Our university laboratory and its spin-off study walking and handling with the whole body. We need a full-size humanoid robot on two legs that our own staff can build, repair and program.

1. Quantity: 10 a year.
2. Axes: 36 driven axes, hands included.
3. Size: 1.5 to 1.9 m tall. With its arms hanging it must pass a 700 mm doorway.
4. Mass: 65 kg at most with battery.
5. Legs: walk untethered on a level floor, stand on one leg, hold a crouch with the knees at 90 degrees, and fold the knees to at least 120 degrees.
6. Arms: carry 2 kg in each hand with the arm straight out, and reach at least 550 mm from shoulder to fingertip. A held object must stay in the hand when drive power is cut.
7. Supply: 48 V, to suit our chargers, with 45 minutes of mixed walking on a charge.
8. Start-up: legs, waist, arms and neck must know their angles when switched on.
9. Stop: a button on the robot and the operator's radio must each cut all drives, to ISO 13850. The computers stay on, and the drives return only after a reset.
10. Hoist: the robot hangs from our gantry whenever it is off. The slings hook into two DIN 580 M8 eye bolts.
11. Surroundings: dry laboratory, 10 to 30 °C. Students take hold of bare links by hand.
12. Repair: motor, gears and output bearing of any leg drive must be replaceable in our workshop.
13. Cost: EUR 90,000 a robot in parts and shop time, and EUR 15,000 for all tooling.

The maker is a prototype machine shop. Its suppliers cover castings, forgings, sheet metal, moulding, thermoforming, printing, gear cutting, heat treatment, coating and circuit boards.

## Design

## What standing on one leg asks

My link-by-link estimate comes to 72 kg, over the 65 kg target, so I size for 72. The central body is 34 kg and each leg below the hip roll axis 19 kg. One leg, at times, carries everything.

The 36 axes are six a leg, five an arm, six a hand, waist and neck. The crown stands at 1,700 mm. Thigh and shin are 340 and 380 mm between axes, and the hip roll axes are 250 mm apart.

## Choices that shape the legs and hands

| Question | Taken | Rejected | Why |
|---|---|---|---|
| Leg gears | planetary, 25 to 56:1 | strain wave, 100:1 | Against 25:1, the foot feels (100/25)² = 16 times the rotor's inertia at each step |
| Knee drive | mid-thigh, with a link | on the knee axis | About 3.9 kg at 340 mm from the hip instead of 148 adds 0.37 kg m² to the swinging leg |
| Ankle | two drives sharing both axes | one drive an axis | Standing on the toe asks 114 N m; one drive peaks at 80 |
| Hip order | roll, yaw, pitch | yaw first | With roll first, the pelvis holds that axis at both ends |
| Fingers | self-locking worms | plain gear motors | Plain gears let go when power is cut |
| Large covers | vacuum-formed | injection-moulded | Ten sets a year can't carry steel moulds within EUR 15,000 |

## Torque, axis by axis

| Axis | Worst steady need | Rated / peak, N m |
|---|---|---|
| Hip roll | 34 kg at 125 mm and 19 kg at 250 mm: 88 N m, or 93 with both hands loaded | 90 / 200 |
| Hip yaw | pivoting on one foot, friction 0.6 at 70 mm: 30 N m | 32 / 90 |
| Hip pitch | leg held straight out: about 40 N m | 100 / 280 |
| Knee | one leg, bent 35°: 657 N × 108 mm = 71 N m; bent 90°: 166 N m | 100 / 280 |
| Ankle pitch | 710 N × 160 mm = 114 N m | pair: 78 / 160 |
| Ankle roll | 710 N × 52 mm = 37 N m | pair: about 57 rated |
| Shoulder | 2 kg at 550 mm, and the 5 kg arm at about 220 mm: 21.6 N m | 21.6 / 37 |
| Elbow, arm yaw | 2 kg at 298 mm, and the forearm: about 9 N m | 21.6 / 37 |
| Forearm roll | 2 kg held 100 mm off axis: 2 N m | 3.5 / 9 |
| Finger | a quarter of 2 kg at 82 mm: 0.4 N m | 0.5 / 1 |

Waist (32 / 90) and neck (3.5 / 9) only accelerate what they turn. Ratings are motor torque times ratio, less gear losses. For hip pitch and knee: 4.3 × 25 × 0.94 = 101 N m.

## One leg drive in four sizes

The thirteen leg and waist drives share one arrangement: crossed roller bearing, two-stage planetary set, frameless motor and driver board in a turned housing. The largest has a body 125 mm across and 82 mm long. Bought motors and gear sets cost less than finished actuators, and the housing becomes part of the leg. Stator, gears and bearing are clamped, not bonded, so each comes out again.

The eleven arm and neck drives use strain wave sets, 120:1 and 50:1, in 60 and 50 mm bodies. They are hollow, and in seven of them the cable runs through the middle. Encoders on the outputs of all 24 drives give the angle at switch-on.

## The knee link near its dead centres

Crank and knee lug are both 50 mm long and form a parallelogram, so the drive's torque reaches the knee unchanged. The knee turns 135°. The lug leans 14° forward, which leaves about 22° to dead centre at either end. There the lever is only 19 mm, and the peak puts 280 / 0.019 = 15 kN into the link.

Its 16 × 20 mm shank lies beside the line of its eyes to clear the knee hub. That adds bending: 46 MPa direct and 139 MPa bending, 185 MPa in all. 7075-T6, with a yield near 480 MPa, leaves a factor of 2.6; 6061 would leave about 1.5. The link pins are held on both sides.

## Hip and ankle

The roll drive sits in the rear pelvis plate and a ball bearing in front, 133 mm apart. Hip pitch at its peak loads that bearing with 280 / 0.133 = 2.1 kN, plus weight, against a static rating of about 4 kN.

At the ankle, two rods join 48 mm cranks to a shaft 48 mm behind the joint. Together they pitch the foot; against each other they roll it. At the rated torque a rod carries 39 / 0.048 = 810 N, and two of these at 35 mm give the 57 N m in roll.

## Materials and processes at ten a year

| Pieces | Material | Process and what it asks |
|---|---|---|
| Pelvis, hip, thigh, shin and foot structure | 7075-T6 | milled, mostly from two faces; inside corners take a cutter. Posts, braces and hip caps are turned |
| Leg drive housings, flanges, hubs | 7075-T6 | turned in two chuckings, holes drilled after |
| Torso frame, arm links | 6061-T6 | milled or turned; loads are lower and the metal is cheaper |
| Knee shafts, crank sleeves; knee pins | 100Cr6; 16MnCr5 | turned, hardened, ground as running surfaces |
| Ankle crosses, heel shafts | 42CrMo4 | milled; turned |
| Ankle caps; finger links | stainless 304; 301 | laser-cut flat |
| Torso and thigh shells | ABS | vacuum-formed halves with at least 3° draft, then routed |
| Visor | polycarbonate | vacuum-formed |
| Head, palms, fingertips, shell bosses | PA12 | printed from powder; no tooling |
| Phalanges, finger gear cases | 7075-T6 | milled; phalanges broached for square keys |
| Driver and power boards | FR4 | reflowed |

The bare links that hands meet are tumbled before anodising, since a milled edge can cut the hand that takes hold of it: the milled pelvis pieces, yaw cradles, hip forks, inner hip cheeks, thigh plates, knee cranks, links and blocks, shins, ankle cranks, foot brackets and plates, the arms down to the wrist, and the thumb bases.

Bearings, motors, gears, rod ends, finger motors, worm sets, battery, computers and camera are bought.

## Power, stop and moving cables

A 48 V, 17 Ah pack sits behind the belly. A contactor feeds the drives; the computers are supplied ahead of it. Button, radio receiver and the motion computer's enable lie in series with its coil. The computer restores its enable only on a reset.

Each leg has four branches. Those to knee and ankle hang in a loop behind the pelvis, which gives slack for waist and hip. In each arm a 4 mm trunk runs through the 5.2 mm tubes of the shoulder pitch and arm yaw drives and loops outside the shoulder roll and elbow hinges. A 3 mm lead goes on through the forearm drive to the hand.

## Building and servicing it

1. Ream the dowelled pairs together and mark them. Build and test each leg drive on the bench.
2. Build the pelvis from its rear plate forward, then add the hip forks.
3. Build each shin with ankle and foot, fit it to the outer thigh plate, close that with the inner one, and put on the thigh shells. Thread each cable as its links go on.
4. Raise the torso frame and fit the electrics.
5. Add neck, head and arms, with the hands built on the bench.
6. Plug in the cables, close the torso shells, screw in the eye bolts, and zero the joints in the hoist.

The power board's fuses and plugs are reached with only the back cover off.

## Check against the brief

- **Quantity:** met in method; no process needs a larger series.
- **36 axes:** met.
- **Height, doorway:** met, 1,700 mm and about 575 mm wide.
- **Mass:** missed on estimate, 72 kg against 65. 7 kg must come out, first from the milled leg and pelvis pieces and the drive housings; how much their strength allows has to be worked out piece by piece.
- **One leg:** not shown as a lasting stand. Hip roll has almost no continuous margin, 88 N m against 90 on an estimated mass, and with 2 kg in each hand it asks 93 N m, over its rated 90. Lighter pieces, or a stronger roll motor with a gear set rated to match, must mend that.
- **Crouch:** met on static torque. A two-legged crouch asks 77 N m of each knee, rated 100, and takes the ankles to their 40° limit, with the hip axis 16 mm behind them. Standing on the toes of one foot, or deep on one leg, needs more than the rated torque and can't be held for long. Walking is to be tested.
- **Knee fold:** met, 135°.
- **2 kg, arm straight out:** no margin as a continuous hold, about 21.6 N m against 21.6. It is within the peak, so hold time is to be tested, but the arm must lose weight or its shoulder motors gain torque before release.
- **Reach:** met, 655 mm.
- **Grip without power:** met at rest by the worms, whose lead angle of 4.8° is below the friction angle of greased steel on bronze, about 6°. They hold up to a slip clutch set at 1.5 N m, about 18 N at a straight fingertip, where 2 kg asks 0.4 N m. Creep under the shaking of a walk is to be tested.
- **48 V:** met. **45 minutes:** to be tested; about 17 A gives an hour.
- **Angles at switch-on:** met.
- **Stop:** missed for a free-standing robot, which needs a delay that the circuit laid out here lacks. Conformity is to be tested once it has one. Before that, the reliability of the single contactor, and of a reset that rests on the motion computer, has to be worked out.
- **Hoist:** met for the hanging robot: 72 kg on two M8 eyes rated at 140 kg each in straight pull, and about 177 N on each of the top plate's four M4 screws.
- **Surroundings:** missed at the joints. The bare links are tumbled, but the gaps that close at the joints have no guards, and need covers that keep fingers out. Their shapes have to be worked out joint by joint. They may cost some joint travel, but must leave the knees 120° and the ankles the 40° that the crouch takes. Drive temperatures are to be tested.
- **Repair:** met, with some bench work. The phase leads are unsoldered first, and a new rotor is bonded on a new hub. Pieces reamed together must be replaced or re-reamed as pairs.
- **Cost:** not costed. Parts, shop time and tooling must be priced against EUR 90,000 and EUR 15,000 before release. Formed and printed covers, one leg drive design, bought gear sets and 6061 in the arms serve it.

There are no brakes, so outside its hoist the robot falls at a stop, and can hurt whoever stands near. There, a safety relay must hold the contactor for a fixed delay, to be tested, while the robot lowers itself to the floor; in the slings, where hands are on its links, a stop must still cut the drives at once. Where the relay sits, and how it knows that the slings are on, has to be worked out. A failed computer can't lower it, so a fence must keep people out of its falling range whenever the slings are off.

Two further weak spots stay open. The front hip bearing has a thin margin under shock: the load of a hard step has to be worked out, and a larger bearing drawn if this one can't bear it. The ankle loses leverage towards toe-up, about a quarter at 40°; what walking asks of it there must be known before release.

The model that follows doesn't have the delayed stop, the joint covers or the lighter pieces yet. The first two hold up its release for safety; the weight holds up the milled pieces and housings, which it will alter. The missing torque margin holds up the hip roll and shoulder drives.

design.py (build123d, millimetres) builds the pieces and their assembly, and ends with product, the parts list, where each made piece names the folder of its shop programs. Part 1 of 6:

FILE: design.py
"""Tianwen, a full-size humanoid with 36 driven axes. X is to its left, Y to its back, Z up.

Handed pieces are drawn for the left side, so that +X is outboard, and mirrored for the right."""

import math
from collections import defaultdict, namedtuple
from functools import cache
from itertools import accumulate

from build123d import *


LEFT, RIGHT = 1, -1
FRONT, REAR = -1, 1
SIDES = {LEFT: "left", RIGHT: "right"}

# ---- Skeleton
HIP_X, HIP_Y, HIP_Z = 125, -25, 925  # where the roll and yaw axes meet
HIP_DROP, THIGH, SHIN, ANKLE_Z = 135, 340, 380, 70
SHOULDER_X, SHOULDER_Z, UPPER_ARM, FOREARM, WRIST = 245, 1337, 252, 215, 18
POSE = {
    RIGHT: {"hip roll": 2, "hip yaw": 0, "hip pitch": 9, "knee": 19, "shoulder pitch": 0, "shoulder roll": 0, "arm yaw": 8, "elbow": 31, "forearm roll": 32, "finger": 20, "thumb swing": 80, "thumb curl": 84},
    LEFT: {"hip roll": 2.3, "hip yaw": 2, "hip pitch": 17, "knee": 33, "shoulder pitch": 0, "shoulder roll": 0, "arm yaw": 15, "elbow": 47, "forearm roll": 50, "finger": 23, "thumb swing": 75, "thumb curl": 78},
}
RANGE = {
    "waist": (-45, 45), "neck": (-60, 60), "hip roll": (-20, 35), "hip yaw": (-40, 40), "hip pitch": (-90, 90), "knee": (0, 135), "ankle pitch": (-40, 40), "ankle roll": (-20, 20),
    "shoulder pitch": (-60, 150), "shoulder roll": (-10, 120), "arm yaw": (-90, 90), "elbow": (0, 120), "forearm roll": (-90, 90), "finger": (0, 90), "thumb swing": (0, 90), "thumb curl": (0, 90),
}  # from the upright pose
# Each range is the joint's own. The controller ends it sooner where other links would meet: leg on leg, hand on hip, thumb on finger, a thigh 60 degrees back on its roll drive

# ---- Fits and fasteners
SLIP, BOND, LEAD_IN, SMALL_BORE, END_PLAY = 0.04, 0.05, 0.4, 12, 0.1
JOURNAL, SNUG, LIGHT_PRESS, PRESS, TIGHT = 0.006, 0.015, 0.02, 0.03, 0.05  # interference of inner rings, of small and of large outer rings, of steel pins and drawn cups, and of aluminium plugs
DOWEL_PRESS, DOWEL_L = 0.01, 10  # an m6 pin is as much over its size again
SLOT_PLAY, SLOT_RUN, DOWEL_ZONE = 0.1, 0.3, 0.05  # a dowel's room across its slot and each way along it, and the zone in which its own hole lies
DOWEL_PLAY = 0.03  # in a blind hole that can't be reamed with its mate
BUSH_PLAY = 0.03  # a wrapped bush takes its size from an H7 seat; its f7 shaft is so much under size
CLAMP_GAP, FILM = 0.15, 0.25  # screws that clamp a ring leave this gap beside it; insulating film under a board
PITCH = {2: 0.4, 2.5: 0.45, 3: 0.5, 4: 0.7, 5: 0.8, 6: 1, 8: 1.25, 10: 1.5}
CLEARANCE = {2: 2.2, 2.5: 2.7, 3: 3.4, 4: 4.5, 5: 5.5, 6: 6.6, 8: 9}
CAP_HEAD = {2: 3.8, 2.5: 4.5, 3: 5.5, 4: 7, 5: 8.5, 6: 10}
KEY = {2: 1.5, 2.5: 2, 3: 2.5, 4: 3, 5: 4, 6: 5}
LOW_KEY = {2.5: 1.5, 3: 2, 4: 2.5, 5: 3, 6: 4, 8: 5}
CAP, FLAT, BUTTON = "ISO4762", "ISO10642", "ISO7380"
Screw = namedtuple("Screw", "head m length")
Bearing = namedtuple("Bearing", "bore outer width")
BALL_BEARINGS = {"686": Bearing(6, 13, 5), "688": Bearing(8, 16, 5), "6800": Bearing(10, 19, 5), "6801": Bearing(12, 21, 5), "6806": Bearing(30, 42, 7), "16004": Bearing(20, 42, 8)}
NeedleBearing = namedtuple("NeedleBearing", "bore outer width needle needles wall")
NEEDLE_BEARINGS = {"HK1210": NeedleBearing(12, 16, 10, 1.5, 22, 0.5), "HK2016": NeedleBearing(20, 26, 16, 2, 26, 1)}
NEEDLE_SEAT = {name: size.outer - PRESS for name, size in NEEDLE_BEARINGS.items()}  # R7, for drawn cups in light metal
ANKLE_PIN, ANKLE_PIN_L, ROLL_PIN_L, ANKLE_WASHER = 12, 22, 55, Bearing(12, 24, 1.5)
CROSS_SEAT = ANKLE_PIN - 0.04  # S7, tight on the smallest h6 pin
KNEE_PIN, HEAD_SEAT, TIP_SEAT, KNEE_SHIM, KNEE_WASHER = 15, 15.5, 14.5, 0.5, 1.6  # the journal, and the bores of the cheeks beside it
INSERT_D, INSERT_L = 4, 5.7  # M3, for printed pieces

# ---- Drives: z = 0 is the housing's front face, the output points to +z
Motor = namedtuple("Motor", "outer stack overhang inner gap bore rim slots poles")
Bolts = namedtuple("Bolts", "circle m count start dowel dowel_angle")  # the dowels stand at that angle and at its mirror images


class LegDrive(namedtuple("LegDrive", "name motor bearing lip gear ring stages seat spigot flutes fixing mount output")):
    """A frameless motor behind a two-stage planetary reducer. With a negative lip, the output bearing stands out of the housing as its pilot."""

    outer = property(lambda s: s.motor.outer + 2 * LEG_WALL)
    open_nose = property(lambda s: s.lip < 0)
    pilot = property(lambda s: s.bearing.outer if s.open_nose else s.bearing.bore + 20)
    flange = property(lambda s: s.bearing.bore + 5)
    shoulder = property(lambda s: s.bearing.outer - 6)
    ratio = property(lambda s: math.prod(s.stages))
    room = property(lambda s: s.fixing.circle - 8)
    coil_room = property(lambda s: s.motor.outer - 2 * s.motor.rim + 1)
    first_room = property(lambda s: s.motor.bore - 16 if s.z_stage < s.z_wall - 1 else s.room)  # the first stage reaches into the rotor where that is long enough
    z_bearing = property(lambda s: -s.lip - s.bearing.width)
    z_carrier = property(lambda s: -s.lip - FLANGE_SEAT)
    z_ring = property(lambda s: s.z_bearing - BEARING_WALL * s.open_nose)
    z_wall = property(lambda s: s.z_ring - s.gear)
    z_stack = property(lambda s: s.z_wall - 1 - s.motor.overhang)
    z_hub = property(lambda s: s.z_stack - s.motor.stack - MAGNET_OVERHANG)
    z_board = property(lambda s: s.z_hub - (4 if s.motor.inner > LEG_BOARD_CIRCLE else 6))
    z_nut = property(lambda s: s.z_board + 7.5)
    z_nose = property(lambda s: s.z_nut + s.seat + 1)
    z_stage = property(lambda s: min(s.z_nose + 11.5, s.z_wall - 0.5))
    z_first = property(lambda s: s.z_stage + 3.5)
    z_second = property(lambda s: max(s.z_first + 4, s.z_wall + 2.5))
    z_cover = property(lambda s: s.z_board - 4.5)
    length = property(lambda s: COVER - s.z_cover)


LEG_WALL, PILOT_HEIGHT, SEAL_WIDTH, SEAL_RIM, COVER, MAGNET_OVERHANG, FLANGE_SEAT, BEARING_WALL = 5, 2, 4, 4, 2, 2, 3, 6
PITCH_DRIVE = LegDrive(
    "Pitch", Motor(115, 25, 6.5, 87, 0.6, 72, 2.8, 24, 28), Bearing(60, 90, 13), lip=4, gear=20, ring=109, stages=(5, 5), seat=9, spigot=20, flutes=32,
    fixing=Bolts(99, 3, 12, 15, 4, 30), mount=Bolts(107, 6, 6, 0, 4, 90), output=Bolts(46, 6, 6, 0, 5, 30),
)
ROLL_DRIVE = LegDrive(
    "Roll", Motor(100, 15, 6, 75, 0.6, 62, 2.5, 24, 28), Bearing(50, 80, 13), lip=4, gear=20.5, ring=95, stages=(8, 5), seat=6, spigot=20, flutes=24,
    fixing=Bolts(87, 3, 12, 15, 4, 30), mount=Bolts(96, 5, 6, 0, 4, 90), output=Bolts(39, 6, 6, 0, 5, 30),
)
YAW_DRIVE = LegDrive(
    "Yaw", Motor(85, 13, 5.5, 63, 0.6, 51, 2.2, 18, 20), Bearing(50, 80, 13), lip=-5, gear=20, ring=80, stages=(5, 5), seat=6, spigot=20, flutes=16,
    fixing=Bolts(70, 3, 6, 30, 3, 0), mount=Bolts(88, 4, 12, 15, 3, 90), output=Bolts(39, 6, 6, 0, 5, 90),
)  # its bearing carries the hip's pitch and roll torques as a tilting moment
ANKLE_DRIVE = LegDrive(
    "Ankle", Motor(70, 10, 5, 51, 0.6, 40, 2, 18, 20), Bearing(30, 55, 10), lip=4, gear=21.5, ring=67.5, stages=(8, 7), seat=6, spigot=9, flutes=0,
    fixing=Bolts(60, 3, 6, 30, 3, 75), mount=Bolts(66, 4, 6, 0, 3, 90), output=Bolts(22, 5, 4, 0, 4, 45),
)
NOSE = {"Pitch": 8, "Knee": 4, "Roll": 11, "Yaw": 9, "Ankle": 6.5}  # the output face stands so far before the housing
OUTPUT_DOWEL_L = {"Pitch": 30, "Knee": 24, "Roll": 30, "Yaw": 20, "Ankle": 24}
RING_SCREW, RING_GRIP = Screw(FLAT, 3, 25), 20
SUN_HEX, SUN_PILOT, SUN_THREAD, SUN_PITCH, SUN_NUT, SPINDLE = 10, 3, 3, 0.75, (13, 2.5), 3
ROTOR_CODE, CODE_HEIGHT, OUTPUT_MAGNET, MAGNET_HEIGHT = Bearing(21, 30, 1.5), 2.2, (6, 2), 2.2  # heights over the board; the sensors on their carriers stand 1.8
LEG_BOARD, LEG_BOARD_T, LEG_BOARD_CIRCLE, SOCKET_HOLE, SOCKET_H, PLUG_L, PLUG_W, PLUG_H = 66, 1.6, 59, 23, 8, 21, 9, 7
SOCKET_PIN, SOCKET_PINS = 2.2, [(-5.4, 0), (5.4, 0)]
Phase = namedtuple("Phase", "lead hole pad window plug")  # a winding's sleeved tail, its plated hole and pad, the window behind these, and the length of the plug in that
LEG_PHASE, ARM_PHASE = Phase(2.4, 2.2, 4.4, 6.5, 2.5), Phase(1, 1, 1.8, 4.5, 2)
COVER_BOSS, COVER_BOSS_T, GUARD_T, GUARD_W, GUARD_SCREWS = 52, 1.5, 2, 20, [(-17, 0), (17, 0)]
FLUTE_D, FLUTE_DEPTH, GREASE_Z, GREASE_ANGLES, GREASE_PLUG_L = 14, 2, -25, (138, 222), 5
KNEE_FLANGE, KNEE_FLANGE_T, KNEE_MOUNT = 144, 7, Bolts(135, 4, 12, 15, 4, 90)

ArmDrive = namedtuple("ArmDrive", "name motor bearing outer cup rotor_bearing neck way tube root out_circle out_m dowel ratio code")
ARM_DRIVE = ArmDrive("Arm", Motor(50, 8, 4, 35, 0.6, 26, 1.6, 18, 20), Bearing(25, 41, 8), 60, 43, "6800", 16, 6.5, 6, 20, 18.5, 4, 3, 120, Bearing(25, 33, 1))
SMALL_DRIVE = ArmDrive("Small", Motor(40, 8, 3.6, 25.5, 0.4, 17, 1.5, 12, 14), Bearing(20, 36, 8), 50, 35.4, "686", 9, 4.3, 4, 9, 14, 2.5, 2, 50, Bearing(18, 26, 1))
ARM_LIP, ARM_BOSS, ARM_CUP, ARM_SPLINE, ARM_SLEEVE, ARM_STACK, ARM_HUB, ARM_CAP, ARM_END = -1.5, -6.5, -12, -18, -24.5, -30.5, -40.5, -46, -50
RING_LIP, RING_NIP, GREASE_WALL, WALL_GAP = 1.5, 0.02, 0.8, 0.15
ARM_BOARD_T, ARM_GAP, SOCKET, ARM_LEAD, GUIDE_L, GUIDE_WALL = 1, 0.5, 12, ARM_CAP + 3, 60, 0.4
ARM_BOARD, ARM_CODE, ARM_TAIL, READ_HEAD, READ_WINDOW = ARM_CAP + FILM, ARM_END - ARM_GAP, ARM_END - 5.5, 5.5, 8.5
PoleRing = namedtuple("PoleRing", "bore outer back")  # the driver's angle chip lies under the magnet's outer edge, where the field turns in the board's plane
ARM_POLE_RING, SMALL_POLE_RING, POLE_RING_T, POLE_BACK_T = PoleRing(21, 27, 30), PoleRing(14, 19, 22), 2, 0.5
CODE_SCREW, CODE_SCREW_L, CODE_SCREW_Z = 2, 3, ARM_TAIL + 1.8
TIE_SCREW, WAVE_SCREW, RADIAL_SCREW, SERVO_SCREW = Screw(CAP, 2.5, 35), Screw(CAP, 2, 10), Screw(FLAT, 3, 8), Screw(FLAT, 2.5, 6)

# ---- Pelvis, about the middle between the hips
PELVIS_Y, PELVIS_T = 59, 10
SADDLE_Z, SADDLE_T, SADDLE_W, SADDLE_RECESS = 71, 12, 76, 4
SADDLE_SCREWS = [(x, SADDLE_Z + SADDLE_T / 2) for x in (-27, 27)]
BRACES, BRACE_D = [(-80, 45), (80, 45)], 12
FLOOR_Z, FLOOR_T = -3, 10
FLOOR_SCREWS = [(x, FLOOR_Z + FLOOR_T / 2) for x in (-70, -58, -11, 0, 11, 58, 70)]
PELVIS_DOWEL, SADDLE_DOWELS, FLOOR_DOWELS = 4, [(x, SADDLE_Z + SADDLE_T / 2) for x in (-16, 16)], [(x, FLOOR_Z + FLOOR_T / 2) for x in (-46, 46)]  # they line up the two bearings of each roll axis
IMU_SCREWS = [(-17, 40), (17, 40)]
HIP_CAP_D, HIP_CAP_SEAT = 40, 23
CRADLE_Y, CRADLE_T, CRADLE_W, CRADLE_FLOOR = 50, 8, 60, -40
CRADLE_FRONT_T = 9  # the wall that holds the front bearing, with its shoulder
BRIDGE_Z = CRADLE_FLOOR - NOSE["Yaw"]
BRIDGE_T, BRIDGE_L = 14, 64
BRIDGE_SCREWS, BRIDGE_DOWEL = [(y, BRIDGE_Z - BRIDGE_T / 2) for y in (-24, -11, 11, 24)], (0, BRIDGE_Z - BRIDGE_T / 2)
FORK_X, CHEEK_T = PITCH_DRIVE.length / 2, 7

# ---- Thigh, about the hip pitch axis; places are (back, up)
THIGH_X, THIGH_T = FORK_X + NOSE["Pitch"], 9
KNEE_DRIVE_AT = (30, -145)
THIGH_POSTS, POST_D = [(-42, -92), (72, -66), (6, -238)], 14
KNEE_CRANK, KNEE_CRANK_LEAN, LUG_T, LUG_R, CLEVIS_W, LINK_T, LINK_W = 50, 14, 12, 14, 39, 16, 20
LINK_BUSH, CRANK_BUSH, CRANK_SLEEVE, CRANK_GRIP, CRANK_ACCESS = Bearing(KNEE_PIN, 17, 15), Bearing(25, 28, 10), Bearing(20, 25, 12.5), 5.5, 12
KNEE_SHAFT, KNEE_SHAFT_SEAT, KNEE_HUB, KNEE_SLOT, KNEE_SLOT_LEAN, CRANK_HUB, CRANK_WEB = 20, 3, 36, (17, -8), 36, 32, (10, 15)
KNEE_FACE, KNEE_PIN_L, CLEVIS_GAP = LUG_T / 2 + NOSE["Knee"], CLEVIS_W - LUG_T, LINK_T + 2 * (KNEE_SHIM + END_PLAY)
LINK_X = -LUG_T / 2 - KNEE_SHIM - END_PLAY - LINK_T / 2
KNEE_CLIP_AT, THIGH_CABLE_AT, SHIN_CABLE_AT = (-8, -285), (48, -52), (-20, -131)
KNEE_LOOP_AT = (-27, -53)  # where the loop outside the knee enters the outer shin plate, in front of all that folds
SHIN_GROMMETS = {1: [KNEE_LOOP_AT, SHIN_CABLE_AT], -1: [SHIN_CABLE_AT]}  # in the outer and the inner plate
Bush = namedtuple("Bush", "hole bore length")
THIGH_BUSH, SHIN_BUSH, ARM_BUSH = Bush(20, 16, 10), Bush(9, 6, 6), Bush(5.5, 4, 10)  # for the cables

# ---- Shin, about the knee, and foot, about the ankle
SHIN_X, SHIN_T = ANKLE_DRIVE.length / 2, 6
UPPER_DRIVE_Z, LOWER_DRIVE_Z, BARREL_R, BARREL_RIB = -90, -178, 46, 9
BLOCK_SCREWS = [(-11, -24), (11, -24), (-21, -39), (21, -39)]
BLOCK_DOWELS, BLOCK_DOWEL, BLOCK_DOWEL_L = [(-10, -37), (10, -37)], 8, 16  # they carry the knee's torque into the shin plates
BLOCK_LEG, BLOCK_WINDOW = 15, -22
BONE_SCREWS = [(-34, -142), (-29, -218), (29, -218), (34, -142)]
BONE_T, ANKLE_FORK, ANKLE_CHEEK, ANKLE_CROTCH, FORK_SHOULDER = 22, 18, 10.5, 31, 11
FOOT_FORK, CROSS_T = 17.5, 22
CROSS_X, CROSS_Y = (fork - ANKLE_WASHER.width - END_PLAY / 2 for fork in (ANKLE_FORK, FOOT_FORK))
HEEL, HEEL_X, HEEL_SEAT = (48, -18), 35, 13  # the heel shaft lies a little high, which keeps both rods off dead centre in all of the ankle's range
ANKLE_CRANK, ANKLE_CRANK_DROOP, CRANK_T, CRANK_BOSS = 48, 7, 6, 2
CRANK_WAIST = (38, 70, 60)  # the centre and radius of the crank's hollow flanks
RodEnd = namedtuple("RodEnd", "m ball ball_width eye width reach shank flats thread engaged nut")  # ISO 12240-4 K
UPPER_END, LOWER_END = RodEnd(6, 12.7, 9, 18, 6.75, 30, 10, 11, 12, 9, 3), RodEnd(8, 15.9, 12, 24, 9, 36, 12.5, 14, 16, 12, 4)
STUD_NECK, STUD_REACH, STUD_THREAD = 7.8, 13, 12  # the lower ball's stud lets its eye tilt 26 degrees; the ankle asks 24
ROD_D, ROD_THREAD = 8, 18
ANKLE_CAP_D, ANKLE_CAP_T, ANKLE_CAP_CIRCLE = 26, 1.5, 21
CRANK_X = SHIN_X + NOSE["Ankle"]
CRANK_BALL_X = CRANK_X + CRANK_T + CRANK_BOSS + UPPER_END.ball_width / 2
BRACKET_W, FOOT_T, SOLE_T = 26, 8, 4
FOOT_TOP = FOOT_T + SOLE_T - ANKLE_Z
FOOT_SCREWS = [(x, y) for x in (-7, 7) for y in (-26, 46)]
FOOT_EDGE = [(28, -160, 8), (52, -118, 10), (52, -60, 10), (40, -10, 20), (40, 40, 20), (45, 66, 10), (40, 100, 8)]
HEEL_HOLES = [(y, FOOT_TOP - FOOT_T / 2) for y in (56, 72, 88)]

# ---- Torso, at true heights
BASE_Z = HIP_Z + SADDLE_Z + SADDLE_RECESS + NOSE["Yaw"]
BASE_T, FRAME_X, FRAME_T, TOP_Z = 10, 92, 8, 1385
BULKHEAD_Y, PANEL_Y, PANEL_T = -15, 88, 3
FRAME_MID = FRAME_X + FRAME_T / 2
BASE_SCREWS = [(s * FRAME_MID, y) for s in SIDES for y in (-58, 5, 68)]
TOP_SCREWS = [(s * FRAME_MID, y) for s in SIDES for y in (-42, 42)]
BULKHEAD_SCREWS = [(BULKHEAD_Y + FRAME_T / 2, z) for z in (1050, 1150, 1250)]
PANEL_SCREWS = [(s * FRAME_MID, z) for s in SIDES for z in (1075, 1170, 1265)]
GRIP_Y, GRIP_BAR, GRIP_FEET, GRIPPED = 93, 10, 76, {0: 6, 9: 3, 17: 6, 34: 6, 51: 6, 60: 6}  # each cable's distance from the middle, and its diameter
GRIP_SCREWS = [(s * 42.5, GRIP_BAR / 2) for s in SIDES]
BATTERY, BATTERY_Z = (150, 85, 240), 1142
BATTERY_SCREWS = [(s * 83, z) for s in SIDES for z in (1085, 1215)]
Unit = namedtuple("Unit", "x z width height depth")  # boxes on the back of the bulkhead, with an ear above and below
MOTION_COMPUTER, VISION_COMPUTER = Unit(-28, 1085, 112, 104, 40), Unit(-28, 1215, 110, 104, 50)
CONVERTER, CONTACTOR, RADIO, CHOPPER = Unit(58, 1072, 44, 76, 28), Unit(58, 1162, 44, 46, 46), Unit(58, 1242, 40, 50, 20), Unit(-28, 1310, 60, 30, 16)
POWER_BOARD, POWER_BOARD_T, POWER_BOARD_Z, POWER_BOARD_GAP = (176, 100), 2.4, 1122, 30
POWER_BOARD_HOLES = [(x, y) for x in (-83.5, 83.5) for y in (-45, 45)]
TERMINALS = {
    "48 V in": (68, 14), "12 V in": (55, 41), "motion computer": (-60, 41), "vision computer": (-35, 41), "right fan": (-24, 41), "neck": (-10, 41), "stop button": (4, 41), "left fan": (15, 41), "radio stop": (28, 41), "coil": (43, 41), "waist": (0, -39), "chopper": (-12, 14),
    **{f"{word} {name}": (side * x, y) for side, word in SIDES.items() for name, (x, y) in {"ankle": (17, -39), "knee": (34, -39), "thigh": (51, -39), "hip": (68, -39), "arm": (82, 29), "arm bus": (82, -2)}.items()},
}
CHOPPER_PEGS = [(s * 6.2 - TERMINALS["chopper"][0], TERMINALS["chopper"][1] - 3.2) for s in SIDES]  # of its Mega-Fit socket
FANS, FAN, FAN_T, FAN_PITCH = [(-40, 1225), (40, 1225)], 60, 15, 50
STOP_Z, STOP_OPENING, STOP_HOLE = 1325, 52, 22.3  # IEC 60947 panel hole
PANEL_UNITS, PANEL_UNIT_L, PANEL_OPENING = {"Main switch": (54, STOP_Z), "Charge socket": (-54, STOP_Z)}, 28, 36
EYE_X, EYE_POST, EYE_HOLE = 114, 22, 34
SHOULDER_FACE, SHOULDER_CIRCLE, NECK_CIRCLE, FOOT_FLANGE_T = 165, 79, 70, 6
NECK_FACE, HEAD_Z, HEAD_TOP, HEAD_WALL, VISOR_Y, CAMERA_Z = 1445, 1491, 1700, 3, -86, 1625

# ---- Arms, each link about its hinge
ARM_D, TONGUE_X, BARREL, CHEEK_R, CHEEK_X, BULGE_D, PIVOT_CAP, PIVOT_SEAT = 67, -ARM_END / 2, 33.75, 21.5, 31.5, 75, 40, 34
SHOULDER_NECK, ARM_FORK_L, ELBOW_FORK_L, FOREARM_D = 60, 50, 62, (63, 58, 45)
CAP_T, HINGE_DOWEL_L = {"Shoulder": 8, "Elbow": 4}, 16
YAW_FACE, ROLL_FACE = ARM_END - SOCKET - ARM_FORK_L, ARM_END - SOCKET - ELBOW_FORK_L
WRIST_CIRCLE, WRIST_WALL = 26, 4

# ---- Hand, about the wrist face; the palm looks to +y
KNUCKLES = {"index": (-28.5, -84), "middle": (-9.5, -88), "ring": (9.5, -85), "little": (28.5, -81)}
# Its six drives, each about its output axis x, with the motor toward +z
WORM_MODULE, WHEEL_TEETH, WORM_D, WHEEL_W, WHEEL_ROOM, WHEEL_HUB, SLIP_RING, SERVO_KEY = 0.5, 24, 6, 5, 13.8, 7, 8, 4
WHEEL_D = WORM_MODULE * WHEEL_TEETH
WORM_Y = -(WHEEL_D + WORM_D) / 2
WORM_BUSH, WORM_WASHER, WORM_ROOM, WORM_FLOOR = Bearing(3, 4.5, 5), Bearing(3, 7.5, 0.75), 8, -5.5
MOTOR_D, MOTOR_L, MOTOR_FACE, MOTOR_THREAD, MOTOR_PITCH, MOTOR_NOSE, MOTOR_SHAFT, MOTOR_SHAFT_L, SHAFT_FLAT = 12, 40, 14.5, 10, 0.75, 11, 3, 8, 0.5
SERVO_W, SERVO_R, SERVO_L, SERVO_RIB, SERVO_TAP, SERVO_GRIP, TAIL_D, TAIL = 10, 8, MOTOR_FACE + MOTOR_L, 3, 24, 2.5, 15, (7.5, 32)
CASE_END, CASE_FILLET = WORM_FLOOR + WORM_WASHER.width - WORM_BUSH.width, 4.2
KNUCKLE_Y, PHALANX, FINGER_W, FINGER_R, PLAY = 4, 38, 18, 8, 0.3
FINGER_LINK_T, LINK_PIN, LINK_PIN_L = 1.2, 2.5, 12
FINGER_SLOT, FINGER_STOP = SERVO_W + 2 * (FINGER_LINK_T + PLAY), 0.25 - CASE_END  # a finger's web meets the end of its gear case just past straight
KEY_SEAT, KEY_PILOT, KEY_CORNER, FINGER_EDGE = SERVO_KEY - 0.04, SERVO_KEY - 0.2, 0.4, 2  # tight on the smallest h9 key
KEY_WAY = SERVO_KEY + SLIP / 2  # the key slides in the thin hub of a worm wheel, which a press would swell
CASE_STUD, TIP_STUD = (-3.7, -3.7), (4.2, -3.2)  # the ends of the two links that curl the fingertip
THUMB_AT, THUMB_REACH, PALM_SPLIT = (-31, 12, -19), 22, -14.5

# ---- Skins: rows of (z, half width, front, back, fullness, and the draft of a half shell)
SHELL, PANEL_SHELL, GLUE_LINE = 2, 4, 0.15
TORSO_ROWS = [
    (1003, 122, 127, 120, 4, 3), (1110, 127, 140, 124, 4, 3), (1190, 147, 152, 128, 3.6, 3), (1260, 167, 156, 128, 3.4, 3), (1320, 175, 146, 122, 3.4, 3),
    (1365, 173, 126, 108, 3.4, 3), (1398, 160, 100, 90, 3.2, 3.5), (1418, 134, 72, 68, 3, 7), (1431, 66, 38, 36, 2.5, 14),
]
TORSO_SPAN, BELLY_TOP, ARMHOLE = (1013, 1427), 1328, 104
ARCH = [(-108, 1000, 0), (108, 1000, 0), (108, 1262, 30), (0, 1336, 128), (-108, 1262, 30)]
FLANK = [(20, 1108, 0), (-22, 1108, 0), (-118, 1183, 80), (-160, 1275, 0), (-180, 1275, 0), (-180, 1000, 0), (20, 1000, 0)]
PANEL_EDGE = [(-70, 1020, 12), (70, 1020, 12), (97, 1236, 30), (0, 1298, 112), (-97, 1236, 30)]
PLINTH_EDGE = [(-105, 1016, 4), (105, 1016, 4), (105, 1210, 6), (80, 1244, 20), (0, 1295, 109), (-80, 1244, 20), (-105, 1210, 6)]
RIM_W, RIM_DEPTH = 6, 150  # the rolled edge of an armhole, and the x at which it ends inside
VENTS, VENT = [(x, z + rise) for x, z in FANS for rise in (-21, -7, 7, 21)], (56, 7)
THIGH_ROWS = [(*row, 5, 3) for row in [(-375, 64, 58, 34), (-335, 66, 64, 46), (-240, 74, 76, 86), (-145, 78, 80, 116), (-40, 74, 74, 122), (55, 65, 56, 100)]]
THIGH_FRONT_SPAN, THIGH_REAR_SPAN, THIGH_GAP = (-365, 45), (-335, 45), 6
HIP_NOTCH = [(-56, 70, 0), (-56, -53, 32), (56, -53, 32), (56, 70, 0)]
KNEE_NOTCH = [(-55, -380, 0), (55, -380, 0), (27, -304, 10), (-27, -304, 10)]
KNEE_BEZEL = [(-50, -356, 0), (50, -356, 0), (33, -290, 14), (-33, -290, 14)]
CALF_NOTCH = [(-61, -360, 0), (100, -360, 0), (100, -140, 0), (-61, -140, 14)]
THIGH_EDGE = [(20, 10, 0), (-2, 10, 0), (-34, -110, 150), (-34, -260, 150), (-20, -380, 0), (20, -380, 0)]
THIGH_HORN = [(-8, 60, 0), (-90, 60, 0), (-90, -40, 0), (-62, -36, 8)]
HEAD_ROWS = [(HEAD_Z, 47, 96, 44, 2.8), (1512, 60, 112, 48, 3), (1560, 73, 121, 62, 3.2), (1625, 79, 124, 70, 3.2), (1668, 75, 116, 66, 3.2), (1690, 58, 96, 48, 3), (HEAD_TOP, 24, 58, 10, 2.4)]
EAR = [(-48, 1658, 16), (-52, 1590, 30), (-4, 1536, 10), (40, 1590, 30), (38, 1668, 20)]
COLLAR_ROWS = [(1406, 100, 86, 70, 2.6), (1425, 98, 82, 68, 2.6), (1438, 81, 69, 60, 2.5), (1457, 60, 55, 52, 2.4), (1489, 47, 47, 44, 2.3)]
THROAT_ROWS = [(1400, 72, 60, 52, 2.5), (1434, 70, 58, 52, 2.5), (1456, 56, 51, 48, 2.4), (1492, 43, 43, 40, 2.3)]
CAVITY = 0.05  # keeps a cutter off a face that it would only graze


# ======== Features. Those that return nothing act on the BuildPart in which they are called.
SUB, COMMON = Mode.SUBTRACT, Mode.INTERSECT
CENTRE = ((0, 0),)


def level(z):
    """The plane (x, y) at a height."""
    return Plane.XY.offset(z)


def flank(x):
    """The plane (y, z) at x."""
    return Plane.YZ.offset(x)


def facing(y):
    """The plane (x, z) at y; its normal points forward."""
    return Plane.XZ.offset(-y)


def spot(on, at=(0, 0), way=1):
    """The plane at a point of another; way = -1 turns it over."""
    return Plane(on.from_local_coords(at), on.x_dir, on.z_dir * way)


def polar(radius, angle):
    return radius * math.cos(math.radians(angle)), radius * math.sin(math.radians(angle))


def circle(d, count=6, start=0, about=(0, 0)):
    """The points of a bolt circle."""
    return [(about[0] + x, about[1] + y) for x, y in (polar(d / 2, start + 360 * k / count) for k in range(count))]


def bolts(pattern, about=(0, 0)):
    return circle(pattern.circle, pattern.count, pattern.start, about)


def dowels(pattern, about=(0, 0)):
    angles = sorted({pattern.dowel_angle, -pattern.dowel_angle % 180})
    return [at for angle in angles for at in circle(pattern.circle, 2, angle, about)]


def radial(d, z, angles=(45, 135, 225, 315)):
    """Planes that touch a cylinder about z."""
    return [Plane((*polar(d / 2, a), z), (0, 0, 1), (*polar(1, a), 0)) for a in angles]


def outline(corners):
    """A polygon through (x, y, corner radius)."""
    bends = []
    for before, here, after in zip([corners[-1], *corners], corners, [*corners[1:], corners[0]]):
        p, radius = Vector(here[:2]), here[2]
        a, b = (Vector(before[:2]) - p).normalized(), (Vector(after[:2]) - p).normalized()
        half = math.acos(a.dot(b)) / 2
        reach = radius / math.tan(half)
        bends.append((p + a * reach, p + (a + b).normalized() * (radius / math.sin(half) - radius), p + b * reach) if radius else (p,))
    return through(bends)


def belt(wheels):
    """The outline that runs anticlockwise round circles (x, y, radius); a negative radius is a hollow."""
    normals = []
    for a, b in zip(wheels, [*wheels[1:], wheels[0]]):
        normals.append(math.degrees(math.atan2(b[1] - a[1], b[0] - a[0]) - math.acos((a[2] - b[2]) / math.dist(a[:2], b[:2]))))
    bends = []
    for (x, y, radius), first, last in zip(wheels, [normals[-1], *normals], normals):
        sweep_angle = (last - first) % 360 if radius > 0 else -((first - last) % 360)
        bends.append(tuple(Vector(x, y) + Vector(polar(radius, first + sweep_angle * f)) for f in ((0, 0.5, 1) if radius else (0,))))
    return through(bends)


def through(bends):
    """A sketch from corners and three-point arcs, joined by lines."""
    with BuildSketch() as sketch:
        with BuildLine():
            for bend, following in zip(bends, [*bends[1:], bends[0]]):
                if len(bend) == 3:
                    ThreePointArc(*bend)
                if (bend[-1] - following[0]).length > 1e-5:
                    Line(bend[-1], following[0])
        make_face()
    return sketch.sketch


def oblong(x0, x1, y0, y1, radius=0):
    return outline([(x0, y0, radius), (x1, y0, radius), (x1, y1, radius), (x0, y1, radius)])


def both_sides(half):
    """Corners or wheels of the +x half, followed by their mirror images."""
    return [*half, *((-x, y, r) for x, y, r in reversed(half) if x)]


def slab(on, sketch, start, end, mode=Mode.ADD):
    """Extrudes a sketch between two distances from a plane."""
    extrude(on.offset(start) * sketch, end - start, dir=on.z_dir, mode=mode)


def rod(on, d, start, end, spots=CENTRE, mode=Mode.ADD):
    with BuildSketch() as sketch:
        with Locations(*spots):
            Circle(d / 2)
    slab(on, sketch.sketch, start, end, mode)


def bore(on, d, start, end, spots=CENTRE):
    rod(on, d, start, end, spots, SUB)


def half_section(points, lead_in=0):
    """The sketch of a turned profile (diameter, z); its square outer corners get a lead-in."""
    points = [Vector(d / 2, z) for d, z in points]
    points = [p for p, q in zip(points, [*points[1:], points[0]]) if (p - q).length > 1e-6]
    sense = sum(p.cross(q).Z for p, q in zip(points, [*points[1:], points[0]]))
    corners = []
    for before, p, after in zip([points[-1], *points], points, [*points[1:], points[0]]):
        a, b = before - p, after - p
        drilled = p.X < SMALL_BORE / 2 and max(a.X, b.X) > 1e-6
        broken = lead_in and not drilled and b.cross(a).Z * sense > 0 and abs(a.dot(b)) < 1e-6 and min(a.length, b.length) > 3 * lead_in
        corners += [(p + a.normalized() * lead_in,), (p + b.normalized() * lead_in,)] if broken else [(p,)]
    return Plane.XZ * through(corners)


def turned(points, lead_in=0, on=Plane.XY, mode=Mode.ADD):
    """Revolves a profile of (diameter, z) about the plane's normal."""
    revolve(on.location * half_section(points, lead_in), Axis(on.origin, on.z_dir), mode=mode)


def stepped(z, *steps):
    """Profile points from z on: each step is (diameter, the z at which it ends)."""
    starts = [z, *(end for _, end in steps)]
    return [point for (d, end), start in zip(steps, starts) for point in ((d, start), (d, end))]


def ring(inner, outer, start, end, lead_in=0):
    turned([(inner, start), (outer, start), (outer, end), (inner, end)], lead_in)


def drill(on, spots, points, way):
    """Sinks a hole of that profile at each spot; way = -1 enters from the plane's underside."""
    tool = Solid.revolve(half_section([(0, points[0][1]), *points, (0, points[-1][1])]).face(), 360, Axis.Z)
    add([tool.moved(spot(on, at, way).location) for at in spots], mode=SUB)


def countersink(on, m, spots, grip, way=1):
    """Holes for ISO 10642 screws, whose heads lie flush with the plane."""
    head = 2.24 * m
    drill(on, spots, [(head + 2 * CAVITY, CAVITY), (CLEARANCE[m], (CLEARANCE[m] - head) / 2), (CLEARANCE[m], -grip)], way)


def counterbore(on, m, spots, sunk, grip, way=1):
    drill(on, spots, stepped(0, (CAP_HEAD[m] + 0.7, -sunk), (CLEARANCE[m], -grip)), way)


def tap(on, m, spots, engaged, way=1):
    """Blind threads for screws that enter so far."""
    drill(on, spots, stepped(0, (m, -engaged - 1.6 * PITCH[m]), (m - PITCH[m], -engaged - 3.2 * PITCH[m])), way)


def ream(on, d, spots, entered, way=1, short=0.1):
    """Blind holes for dowels that enter so far; the reamer stops short of the drill's point."""
    pilot, floor = round(d - 0.3, 1), -entered - 1.1
    drill(on, spots, [*stepped(0, (d, floor + short), (pilot, floor)), (0, floor - 0.3 * pilot)], way)


def dowel_slots(on, d, spots, depth):
    """Radial slots in a piece that its pilot centres: the dowels only stop it turning, so they needn't agree with the pilot."""
    for at in spots:
        along = Vector(at).normalized() * SLOT_RUN
        slab(on, belt([(*tuple(Vector(at) + along * s)[:2], (d + SLOT_PLAY) / 2) for s in SIDES]), 0, depth, SUB)


def insert_seat(on, spots, way=1, depth=INSERT_L + 1.5):
    bore(on, INSERT_D - PRESS, 0, -way * depth, spots)


def drive_seat(on, drive, grip, about=(0, 0), way=1):
    """The pilot bore, dowel holes and screw holes that hold a leg drive; the heads lie in the plane. A lip clamps the bearing of an open nose."""
    lip = (grip + drive.lip) * drive.open_nose
    if lip:
        bore(on, drive.shoulder, 0, -way * lip, [about])
    bore(on, drive.pilot, -way * lip, -way * grip, [about])
    bore(on, drive.mount.dowel, 0, -way * grip, dowels(drive.mount, about))
    countersink(on, drive.mount.m, bolts(drive.mount, about), grip, way)


def output_seat(on, drive, grip, about=(0, 0), way=1):
    """The pilot bore, dowel holes and screw holes by which a link sits on a leg drive's output."""
    bore(on, drive.spigot, 0, -way * grip, [about])
    bore(on, drive.output.dowel, 0, -way * grip, dowels(drive.output, about))
    countersink(on, drive.output.m, bolts(drive.output, about), grip, way)


def handed(part, side):
    if side == LEFT:
        return part
    with BuildPart() as other:
        mirror(part, about=Plane.YZ)
    return other.part


def even(rows, count):
    """Rows at even steps, on curves that pass through the given ones and never overshoot them."""
    steps = [math.hypot(b[0] - a[0], max(abs(v - u) for u, v in zip(a[1:4], b[1:4]))) for a, b in zip(rows, rows[1:])]
    rates = [[(v - u) / h for u, v in zip(a, b)] for a, b, h in zip(rows, rows[1:], steps)]
    slopes = [rates[0], *([2 * p * q / (p + q) if p * q > 0 else 0 for p, q in zip(a, b)] for a, b in zip(rates, rates[1:])), rates[-1]]
    starts, out = [0, *accumulate(steps)], []
    for i in range(count):
        s = i * starts[-1] / (count - 1)
        k = max(j for j in range(len(steps)) if starts[j] <= s)
        t, h = (s - starts[k]) / steps[k], steps[k]
        out.append([(1 + 2 * t) * (1 - t) ** 2 * a + t * (1 - t) ** 2 * h * p + t * t * (3 - 2 * t) * b + t * t * (t - 1) * h * q for a, b, p, q in zip(rows[k], rows[k + 1], slopes[k], slopes[k + 1])])
    return out


def skin_point(row, angle, half):
    z, width, front, back, n = row[:5]
    c, s = polar(1, angle)
    reach = (abs(c) ** n + abs(s) ** n) ** (-1 / n)
    if not half:
        return Vector(width * c * reach, (back - front) / 2 + (back + front) / 2 * s * reach, z)
    depth = (front if half == FRONT else back) * s * reach
    return Vector(half * (width - depth * math.tan(math.radians(row[5]))) * c * reach, half * depth, z)


@cache
def lofted(rows, inset, half, count):
    angles = [-7.5 + 7.5 * k for k in range(27)] if half else [90 + 11.25 * k for k in range(32)]
    rows, wires = even(rows, count), []
    for k, row in enumerate(rows):
        below, above, points = rows[max(k - 1, 0)], rows[min(k + 1, count - 1)], []
        for angle in angles:
            across = skin_point(row, angle + 1, half) - skin_point(row, angle - 1, half)
            normal = across.cross(skin_point(above, angle, half) - skin_point(below, angle, half)).normalized()
            if k in (0, count - 1):
                normal = Vector(normal.X, normal.Y) / (1 - normal.Z**2)
            points.append(skin_point(row, angle, half) - normal * inset)
        curve = Edge.make_spline(points, periodic=not half, parameters=list(range(len(points) + (not half))))
        beyond = [Vector(p.X, -half * 30, p.Z) for p in (points[-1], points[0])]
        wires.append(Wire([curve, *Wire.make_polygon([points[-1], *beyond, points[0]], close=False).edges()] if half else [curve]))
    return Solid.make_loft(wires)


def skin(rows, inset=0, half=0, count=20):
    """A smooth body through rows, or what lies so far inside it. A half, FRONT or REAR, has draft and runs a little past y = 0."""
    return lofted(tuple(rows), inset, half, count)


def formed(rows, half, span, inset=0, wall=SHELL, rim=GLUE_LINE):
    """A half shell as it comes off its forming tool, trimmed square."""
    add(skin(rows, inset, half))
    slab(Plane.XY, oblong(-300, 300, *sorted((half * rim, half * 300))), *span, COMMON)
    add(skin(rows, inset + wall, half), mode=SUB)


def solve(miss, low, high):
    """The value between low and high at which miss() is zero."""
    for _ in range(50):
        middle = (low + high) / 2
        low, high = (middle, high) if miss(middle) * miss(low) > 0 else (low, middle)
    return middle


# ======== Standard parts
def hexagon(across_flats):
    with BuildSketch() as sketch:
        RegularPolygon(across_flats / 2, 6, major_radius=False)
    return sketch.sketch


def make_screw(head, m, length):
    shank = [(0, -length), (0.8 * m, -length), (m, 0.1 * m - length)]
    with BuildPart() as screw:
        if head == CAP:
            turned([*shank, (m, 0), (CAP_HEAD[m], 0), (CAP_HEAD[m], m), (0, m)])
            slab(Plane.XY, hexagon(KEY[m]), 0.45 * m, m, SUB)
        elif head == FLAT:
            turned([*shank, (m, -0.62 * m), (2.24 * m, 0), (0, 0)])
            slab(Plane.XY, hexagon(LOW_KEY[m]), -0.5 * m, 0, SUB)
        else:
            turned([*shank, (m, 0), (1.75 * m, 0), (1.75 * m, 0.15 * m), (m, 0.55 * m), (0, 0.55 * m)])
            slab(Plane.XY, hexagon(LOW_KEY[m]), 0.15 * m, m, SUB)
    return screw.part


def make_set_screw(m, length):
    with BuildPart() as screw:
        turned([(0, -length), (0.8 * m, -length), (m, 0.1 * m - length), (m, 0), (0, 0)])
        slab(Plane.XY, hexagon(m / 2), -0.6 * m, 0, SUB)
    return screw.part


def make_ring(inner, outer, height):
    """Washers, spacers, sleeves, inserts and ring magnets."""
    with BuildPart() as part:
        ring(inner, outer, 0, height)
    return part.part


def make_wrapped_bush(size):
    """Its bore as fitted, its outside as sold."""
    return make_ring(size.bore, size.outer + PRESS, size.width)


def make_grommet(size):
    """A rubber sleeve with a head, at its free size; the head stands on z = 0."""
    with BuildPart() as grommet:
        turned([(size.bore, -size.length), *stepped(-size.length, (size.hole + 0.2, 0), (size.hole + 3, 1)), (size.bore, 1)])
    return grommet.part


def make_window_plug(phase):
    """At its free size."""
    return make_pin(phase.window + 0.2, phase.plug)


def make_nut(m, across_flats, height):
    with BuildPart() as nut:
        slab(Plane.XY, hexagon(across_flats), 0, height)
        Hole(m / 2)
    return nut.part


def make_ball_ring(size, outer):
    split = size.bore + 0.32 * (size.outer - size.bore)  # balls, cage and seals count as part of the outer ring
    return make_ring(split + 0.5, size.outer, size.width) if outer else make_ring(size.bore, split, size.width)


def make_roller_ring(size, outer):
    # A crossed roller bearing's rollers are drawn as a ridge on its inner ring
    race, edge, middle = (size.bore + size.outer) / 2 + (0.1 if outer else 0), size.outer if outer else size.bore, size.width / 2
    with BuildPart() as part:
        turned([(edge, 0), (race, 0), (race, middle - 2), (race + 4, middle), (race, middle + 2), (race, size.width), (edge, size.width)])
    return part.part


def make_needle_cup(size):
    with BuildPart() as cup:
        Cylinder(size.outer / 2, size.width)
        fillet(cup.edges().filter_by(GeomType.CIRCLE), 0.8 * size.wall)  # drawn and rolled over
        Cylinder(size.outer / 2 - size.wall, size.width - 2 * size.wall, mode=SUB)
        Cylinder(size.bore / 2 + 0.2 * size.needle, size.width, mode=SUB)  # the lips keep the cage in
    return Pos(0, 0, size.width / 2) * cup.part


def make_needles(size):
    middle, room = (size.bore + size.needle) / 2, size.width - 2 * size.wall
    with BuildPart() as needles:
        Cylinder(middle + 0.25 * size.needle, room - 0.2)  # the cage
        Cylinder(middle - 0.2 * size.needle, room, mode=SUB)
        with PolarLocations(middle, size.needles):
            Cylinder(size.needle / 2 - 0.01, room - 0.4 * size.needle - 0.6)
    return Pos(0, 0, size.width / 2) * needles.part


def make_rod_end(size):
    """The ball's axis runs along x, the shank points to -z."""
    with BuildPart() as eye:
        rod(Plane.YZ, size.eye, -size.width / 2, size.width / 2)
        turned([(0, 1.5 - size.eye / 2), (size.width - 0.25, 1.5 - size.eye / 2), (size.shank, -5 - size.eye / 2), (size.shank, -size.reach), (0, -size.reach)])
        slab(level(-size.reach), Rot(0, 0, 30) * hexagon(size.flats), 0, 5)
        bore(level(-size.reach), size.m, 0, size.thread)
        Sphere(size.ball / 2 + 0.03, mode=SUB)
        bore(Plane.YZ, size.ball - 0.7, -size.width, size.width)
    return eye.part


def make_rod_end_ball(size):
    with BuildPart() as ball:
        Sphere(size.ball / 2)
        Box(size.ball + 1, size.ball + 1, size.ball_width, mode=COMMON)
        Hole(size.m / 2)
    return ball.part


def make_ball_stud(size):
    """The ball of a studded rod end; its thread points to -z."""
    with BuildPart() as stud:
        Sphere(size.ball / 2)
        turned([(0, 0), *stepped(0, (STUD_NECK, -STUD_REACH), (size.m, -STUD_REACH - STUD_THREAD)), (0, -STUD_REACH - STUD_THREAD)])
        slab(level(-STUD_REACH), hexagon(12), 0, 3)
    return stud.part


def make_pin(d, length):
    with BuildPart() as pin:
        turned([(0, 0), (d, 0), (d, length), (0, length)], 0.1 * d)
    return pin.part


def make_ankle_pin(length):
    """Ground to h6, as its needles ask. It is pulled by the thread in its outer end, at z = 0."""
    with BuildPart() as pin:
        turned([(0, -length), (ANKLE_PIN, -length), (ANKLE_PIN, 0), (5, 0), (5, -8), (0, -8)], LEAD_IN)
    return pin.part


def make_eye_bolt():
    """DIN 580 M8."""
    with BuildPart() as eye:
        turned([(0, -13), *stepped(-13, (8, 0), (20, 6)), (0, 6)])
        with Locations(Location((0, 0, 18.5), (90, 0, 0))):
            Torus(14, 4)
    return eye.part


def make_stator(motor):
    """The motor's three parts stand on the stack's rear face."""
    with BuildPart() as stack:
        ring(motor.inner, motor.outer, 0, motor.stack)
        with Locations((0, 0, motor.stack / 2)):
            with PolarLocations(motor.inner / 2, motor.slots):
                Box(2.4, 1.2, motor.stack, mode=SUB)  # slot mouths between the teeth
    return stack.part


def make_windings(motor):
    tall, inner, outer = motor.overhang, motor.inner / 2 + 1.3, motor.outer / 2 - motor.rim
    with BuildPart() as windings:
        for z in (-tall, motor.stack):
            ring(2 * inner, 2 * outer, z, z + tall)
        ends = windings.edges().filter_by(GeomType.CIRCLE).group_by(Axis.Z)
        chamfer(ends[0] + ends[-1], tall * 0.3)
        with Locations((0, 0, -tall), (0, 0, motor.stack + tall)):
            with PolarLocations((outer + inner) / 2, motor.slots):
                Box(outer - inner + 2, 0.5 + motor.outer / 150, tall * 1.5, mode=SUB)  # between the coils
    return windings.part


def make_rotor(motor):
    outer = motor.inner / 2 - motor.gap
    with BuildPart() as rotor:
        ring(motor.bore, 2 * outer, -MAGNET_OVERHANG, motor.stack + MAGNET_OVERHANG)
        with Locations((0, 0, motor.stack / 2)):
            with PolarLocations(outer, motor.poles):
                Box((outer - motor.bore / 2) * 1.1, 0.5, motor.stack + 2 * MAGNET_OVERHANG, mode=SUB)  # between the magnets
    return rotor.part


# ======== Leg drives
def cover_screws(drive):
    return circle(drive.outer - LEG_WALL, 8 if drive.outer > 100 else 4, 45)


def flute_centres(drive):
    return circle(drive.outer + FLUTE_D - 2 * FLUTE_DEPTH, drive.flutes, 180 / drive.flutes)


BOARD_SCREWS = circle(LEG_BOARD_CIRCLE, 3, 60)
LEG_PHASE_PADS = [polar(LEG_BOARD_CIRCLE / 2, angle) for angle in (5, 125, 248)]
GREASE_PORTS = radial(ANKLE_DRIVE.outer, GREASE_Z, GREASE_ANGLES)

def make_leg_housing(drive):
    """Stator, reducer and bearing are clamped in it, so that each comes out again."""
    end, step, seal, seat = drive.z_cover + CLAMP_GAP, drive.z_ring + CLAMP_GAP, drive.flange + 2 * SEAL_RIM, drive.bearing.outer - LIGHT_PRESS
    if drive.open_nose:
        face, outside = level(-CLAMP_GAP), stepped(end, (drive.outer - SLIP, -CLAMP_GAP))
        nose = stepped(-CLAMP_GAP, (seat, drive.z_bearing), (drive.shoulder, drive.z_bearing - 0.5), (drive.room, drive.z_ring), (drive.ring, drive.z_wall))
    else:
        face, outside = Plane.XY, stepped(end, (drive.outer - SLIP, 0), (drive.pilot - SLIP, PILOT_HEIGHT))
        nose = stepped(PILOT_HEIGHT, (seal, PILOT_HEIGHT - SEAL_WIDTH), (drive.flange + 3, 0.5 - drive.lip), (drive.shoulder, -drive.lip), (seat, step), (drive.ring, drive.z_wall))
    with BuildPart() as housing:
        turned(outside + nose + stepped(drive.z_wall, (max(drive.ring, drive.coil_room), drive.z_stack), (drive.motor.outer + SLIP, end)), LEAD_IN)
        tap(face, drive.mount.m, bolts(drive.mount), 8 if drive.open_nose else math.ceil(1.5 * drive.mount.m))
        ream(face, drive.mount.dowel - DOWEL_PRESS, dowels(drive.mount), DOWEL_L / 2)
        tap(level(end), 2.5, cover_screws(drive), 6, -1)
        if drive.open_nose:
            bore(level(drive.z_ring), drive.fixing.m, 0, BEARING_WALL, bolts(drive.fixing))
            bore(level(drive.z_ring), drive.fixing.dowel - DOWEL_PRESS, 0, BEARING_WALL, dowels(drive.fixing))
        else:
            tap(level(step), drive.fixing.m, bolts(drive.fixing), RING_SCREW.length - RING_GRIP, -1)
            ream(level(step), drive.fixing.dowel - DOWEL_PRESS, dowels(drive.fixing), DOWEL_L / 2, -1)
    return housing.part


def make_fluted_housing(drive):
    with BuildPart() as housing:
        add(make_leg_housing(drive))
        bore(Plane.XY, FLUTE_D, drive.z_cover, drive.z_ring, flute_centres(drive))  # cooling flutes
    return housing.part


def make_knee_housing():
    """Its barrel is the pilot in the thigh plate."""
    seat = KNEE_FACE - THIGH_X - THIGH_T
    with BuildPart() as housing:
        add(make_leg_housing(PITCH_DRIVE))
        ring(PITCH_DRIVE.outer - 2, KNEE_FLANGE, seat - KNEE_FLANGE_T, seat, LEAD_IN)
        bore(level(seat), CLEARANCE[KNEE_MOUNT.m], 0, -KNEE_FLANGE_T, bolts(KNEE_MOUNT))
        bore(level(seat), KNEE_MOUNT.dowel - DOWEL_PRESS, 0, -KNEE_FLANGE_T, dowels(KNEE_MOUNT))
    return housing.part


def make_ankle_housing():
    with BuildPart() as housing:
        add(make_leg_housing(ANKLE_DRIVE))
        for wall in GREASE_PORTS:
            bore(wall, 3, 0, -8)
    return housing.part


def make_leg_flange(drive, nose):
    """Its foot stays clear of the carrier, so the link's screws clamp the bearing's inner ring. Its dowels carry what the clamp's friction doesn't, from the carrier to the link."""
    foot, top = drive.z_carrier + CLAMP_GAP, nose + 3
    with BuildPart() as flange:
        turned([(0, foot), *stepped(foot, (drive.bearing.bore + JOURNAL, -drive.lip), (drive.flange, nose), (drive.spigot - SLIP, top)), (0, top)], LEAD_IN)
        bore(Plane.XY, CLEARANCE[drive.output.m], foot, nose, bolts(drive.output))
        bore(Plane.XY, drive.output.dowel - DOWEL_PRESS, foot, nose, dowels(drive.output))
    return flange.part


def make_reducer_ring(drive):
    """Ring gears of both stages, with the wall to the motor and the seat of the rotor's bearings."""
    bearing, heads = BALL_BEARINGS["6801"], level(drive.z_ring - RING_GRIP)
    outside = stepped(drive.z_ring, (drive.ring - SLIP, drive.z_wall), (drive.motor.bore - 10, drive.z_stage), (bearing.outer + 6, drive.z_nose))
    seat = [(bearing.outer - SNUG, drive.z_nose + 2 * bearing.width), (bearing.outer - 3, drive.z_first - 0.5)]
    inside = stepped(drive.z_nose, *seat, (drive.first_room, drive.z_second), (drive.room, drive.z_ring - 2), (min(drive.shoulder, drive.room), drive.z_ring))
    with BuildPart() as part:
        turned(outside + inside)
        countersink(heads, drive.fixing.m, bolts(drive.fixing), RING_GRIP, -1)
        bore(heads, 2.3 * drive.fixing.m, 0, -2, bolts(drive.fixing))
        dowel_slots(level(drive.z_ring), drive.fixing.dowel, dowels(drive.fixing), -6)
        for wall in radial(drive.ring, GREASE_Z, GREASE_ANGLES) * (drive is ANKLE_DRIVE):  # a groove leads the grease from each port to a hole beside the teeth
            inlet = (drive.z_ring - 3.2 - GREASE_Z, 0)
            slab(wall, belt([(0, 0, 1.5), (*inlet, 1.5)]), 0, -1, SUB)
            bore(wall, 1.5, 0, -9, [inlet])
    return part.part


def make_reducer_carrier(drive):
    """With the planets of both stages, and the spindle that carries the output's magnet back to the board."""
    # The first stage's carrier and the second sun, which turn between the two, are drawn as part of it
    face, plate, first_plate = drive.z_carrier, drive.z_ring - 5, drive.z_second + 0.3
    with BuildPart() as carrier:
        steps = [(drive.bearing.bore + JOURNAL, drive.z_bearing), (drive.flange, drive.z_ring - 2.5), (drive.room - 4, plate), (drive.room / (drive.stages[1] - 1), first_plate + 1.5), (drive.first_room - 2, first_plate)]
        tip = drive.z_board + MAGNET_HEIGHT + OUTPUT_MAGNET[1]
        turned([(0, face), *stepped(face, *steps, (SPINDLE, tip)), (0, tip)])
        for room, ratio, span in zip((drive.first_room, drive.room), drive.stages, ((drive.z_first, first_plate), (first_plate + 1.8, plate))):
            sun = room / (ratio - 1)
            rod(Plane.XY, (room - sun) / 2 - 0.4, *span, circle((room + sun) / 2, 3, 30))
        bore(Plane.XY, drive.output.m, face, drive.z_ring - 4, bolts(drive.output))
        dowel_slots(level(face), drive.output.dowel, dowels(drive.output), -8)
    return carrier.part


def make_reducer_sun(drive):
    """Its shaft ends in a pilot, a hexagon and a thread for the rotor's hub."""
    journal, shoulder = BALL_BEARINGS["6801"].bore, drive.z_nut + drive.seat - SUN_PILOT
    steps = [(drive.first_room / (drive.stages[0] - 1), drive.z_first - 0.3), (journal + 2.5, drive.z_nose + 10), (journal + JOURNAL, drive.z_nose), (journal - JOURNAL, shoulder + 0.2)]
    with BuildPart() as sun:
        turned([(0, drive.z_second), *stepped(drive.z_second, *steps), (journal - 0.4, shoulder), (0, shoulder)])
        slab(Plane.XY, hexagon(SUN_HEX - SLIP / 2), drive.z_nut + CLAMP_GAP, shoulder)
        rod(level(drive.z_nut), SUN_HEX, CLAMP_GAP, -SUN_THREAD)
        bore(Plane.XY, SPINDLE + 1, drive.z_nut - SUN_THREAD, drive.z_second)
    return sun.part


def leg_hub_blank(drive):
    front, d, web = drive.z_stack + MAGNET_OVERHANG, drive.motor.bore, drive.z_nut + drive.seat
    code = drive.z_board + CODE_HEIGHT + ROTOR_CODE.width
    outside = stepped(code - 1, (ROTOR_CODE.bore - BOND, code), (ROTOR_CODE.outer, drive.z_hub), (d - BOND, front), (d + 3, front + 2))
    inside = stepped(front + 2, (d - 6, web), (BALL_BEARINGS["6801"].bore, web - SUN_PILOT), (SUN_HEX - 0.2, drive.z_nut), (18.5, code - 1))
    with BuildPart() as hub:
        turned(outside + inside, LEAD_IN)
    return hub.part


def make_leg_hub(drive):
    with BuildPart() as hub:
        add(leg_hub_blank(drive))
        slab(level(drive.z_nut), hexagon(SUN_HEX), 0, drive.seat, SUB)
    return hub.part


def make_leg_cover(drive):
    """Its skirt clamps the stator's rim against the housing's shoulder. The phase leads are soldered through its three windows once it is on."""
    ledge, back, skirt = drive.z_board - LEG_BOARD_T - FILM, -drive.length - COVER_BOSS_T, drive.z_stack - drive.motor.stack
    outside = stepped(back, (COVER_BOSS - SLIP, -drive.length), (drive.outer, drive.z_cover), (drive.motor.outer - SLIP, skirt))
    with BuildPart() as cover:
        turned(outside + stepped(skirt, (drive.coil_room, ledge), (LEG_BOARD_CIRCLE - 9, drive.z_cover), (SOCKET_HOLE, back)), LEAD_IN)
        bore(level(-drive.length), CLEARANCE[2.5], 0, COVER, cover_screws(drive))
        bore(Plane.XY, 2.5, back, ledge, BOARD_SCREWS + GUARD_SCREWS)
        bore(Plane.XY, LEG_PHASE.window, back, ledge, LEG_PHASE_PADS)
    return cover.part


def make_leg_insulator():
    with BuildPart() as film:
        ring(SOCKET_HOLE, LEG_BOARD + 0.6, 0, FILM)
        bore(Plane.XY, CLEARANCE[2.5], 0, FILM, BOARD_SCREWS)
        bore(Plane.XY, LEG_PHASE.pad + 1, 0, FILM, LEG_PHASE_PADS)
    return film.part
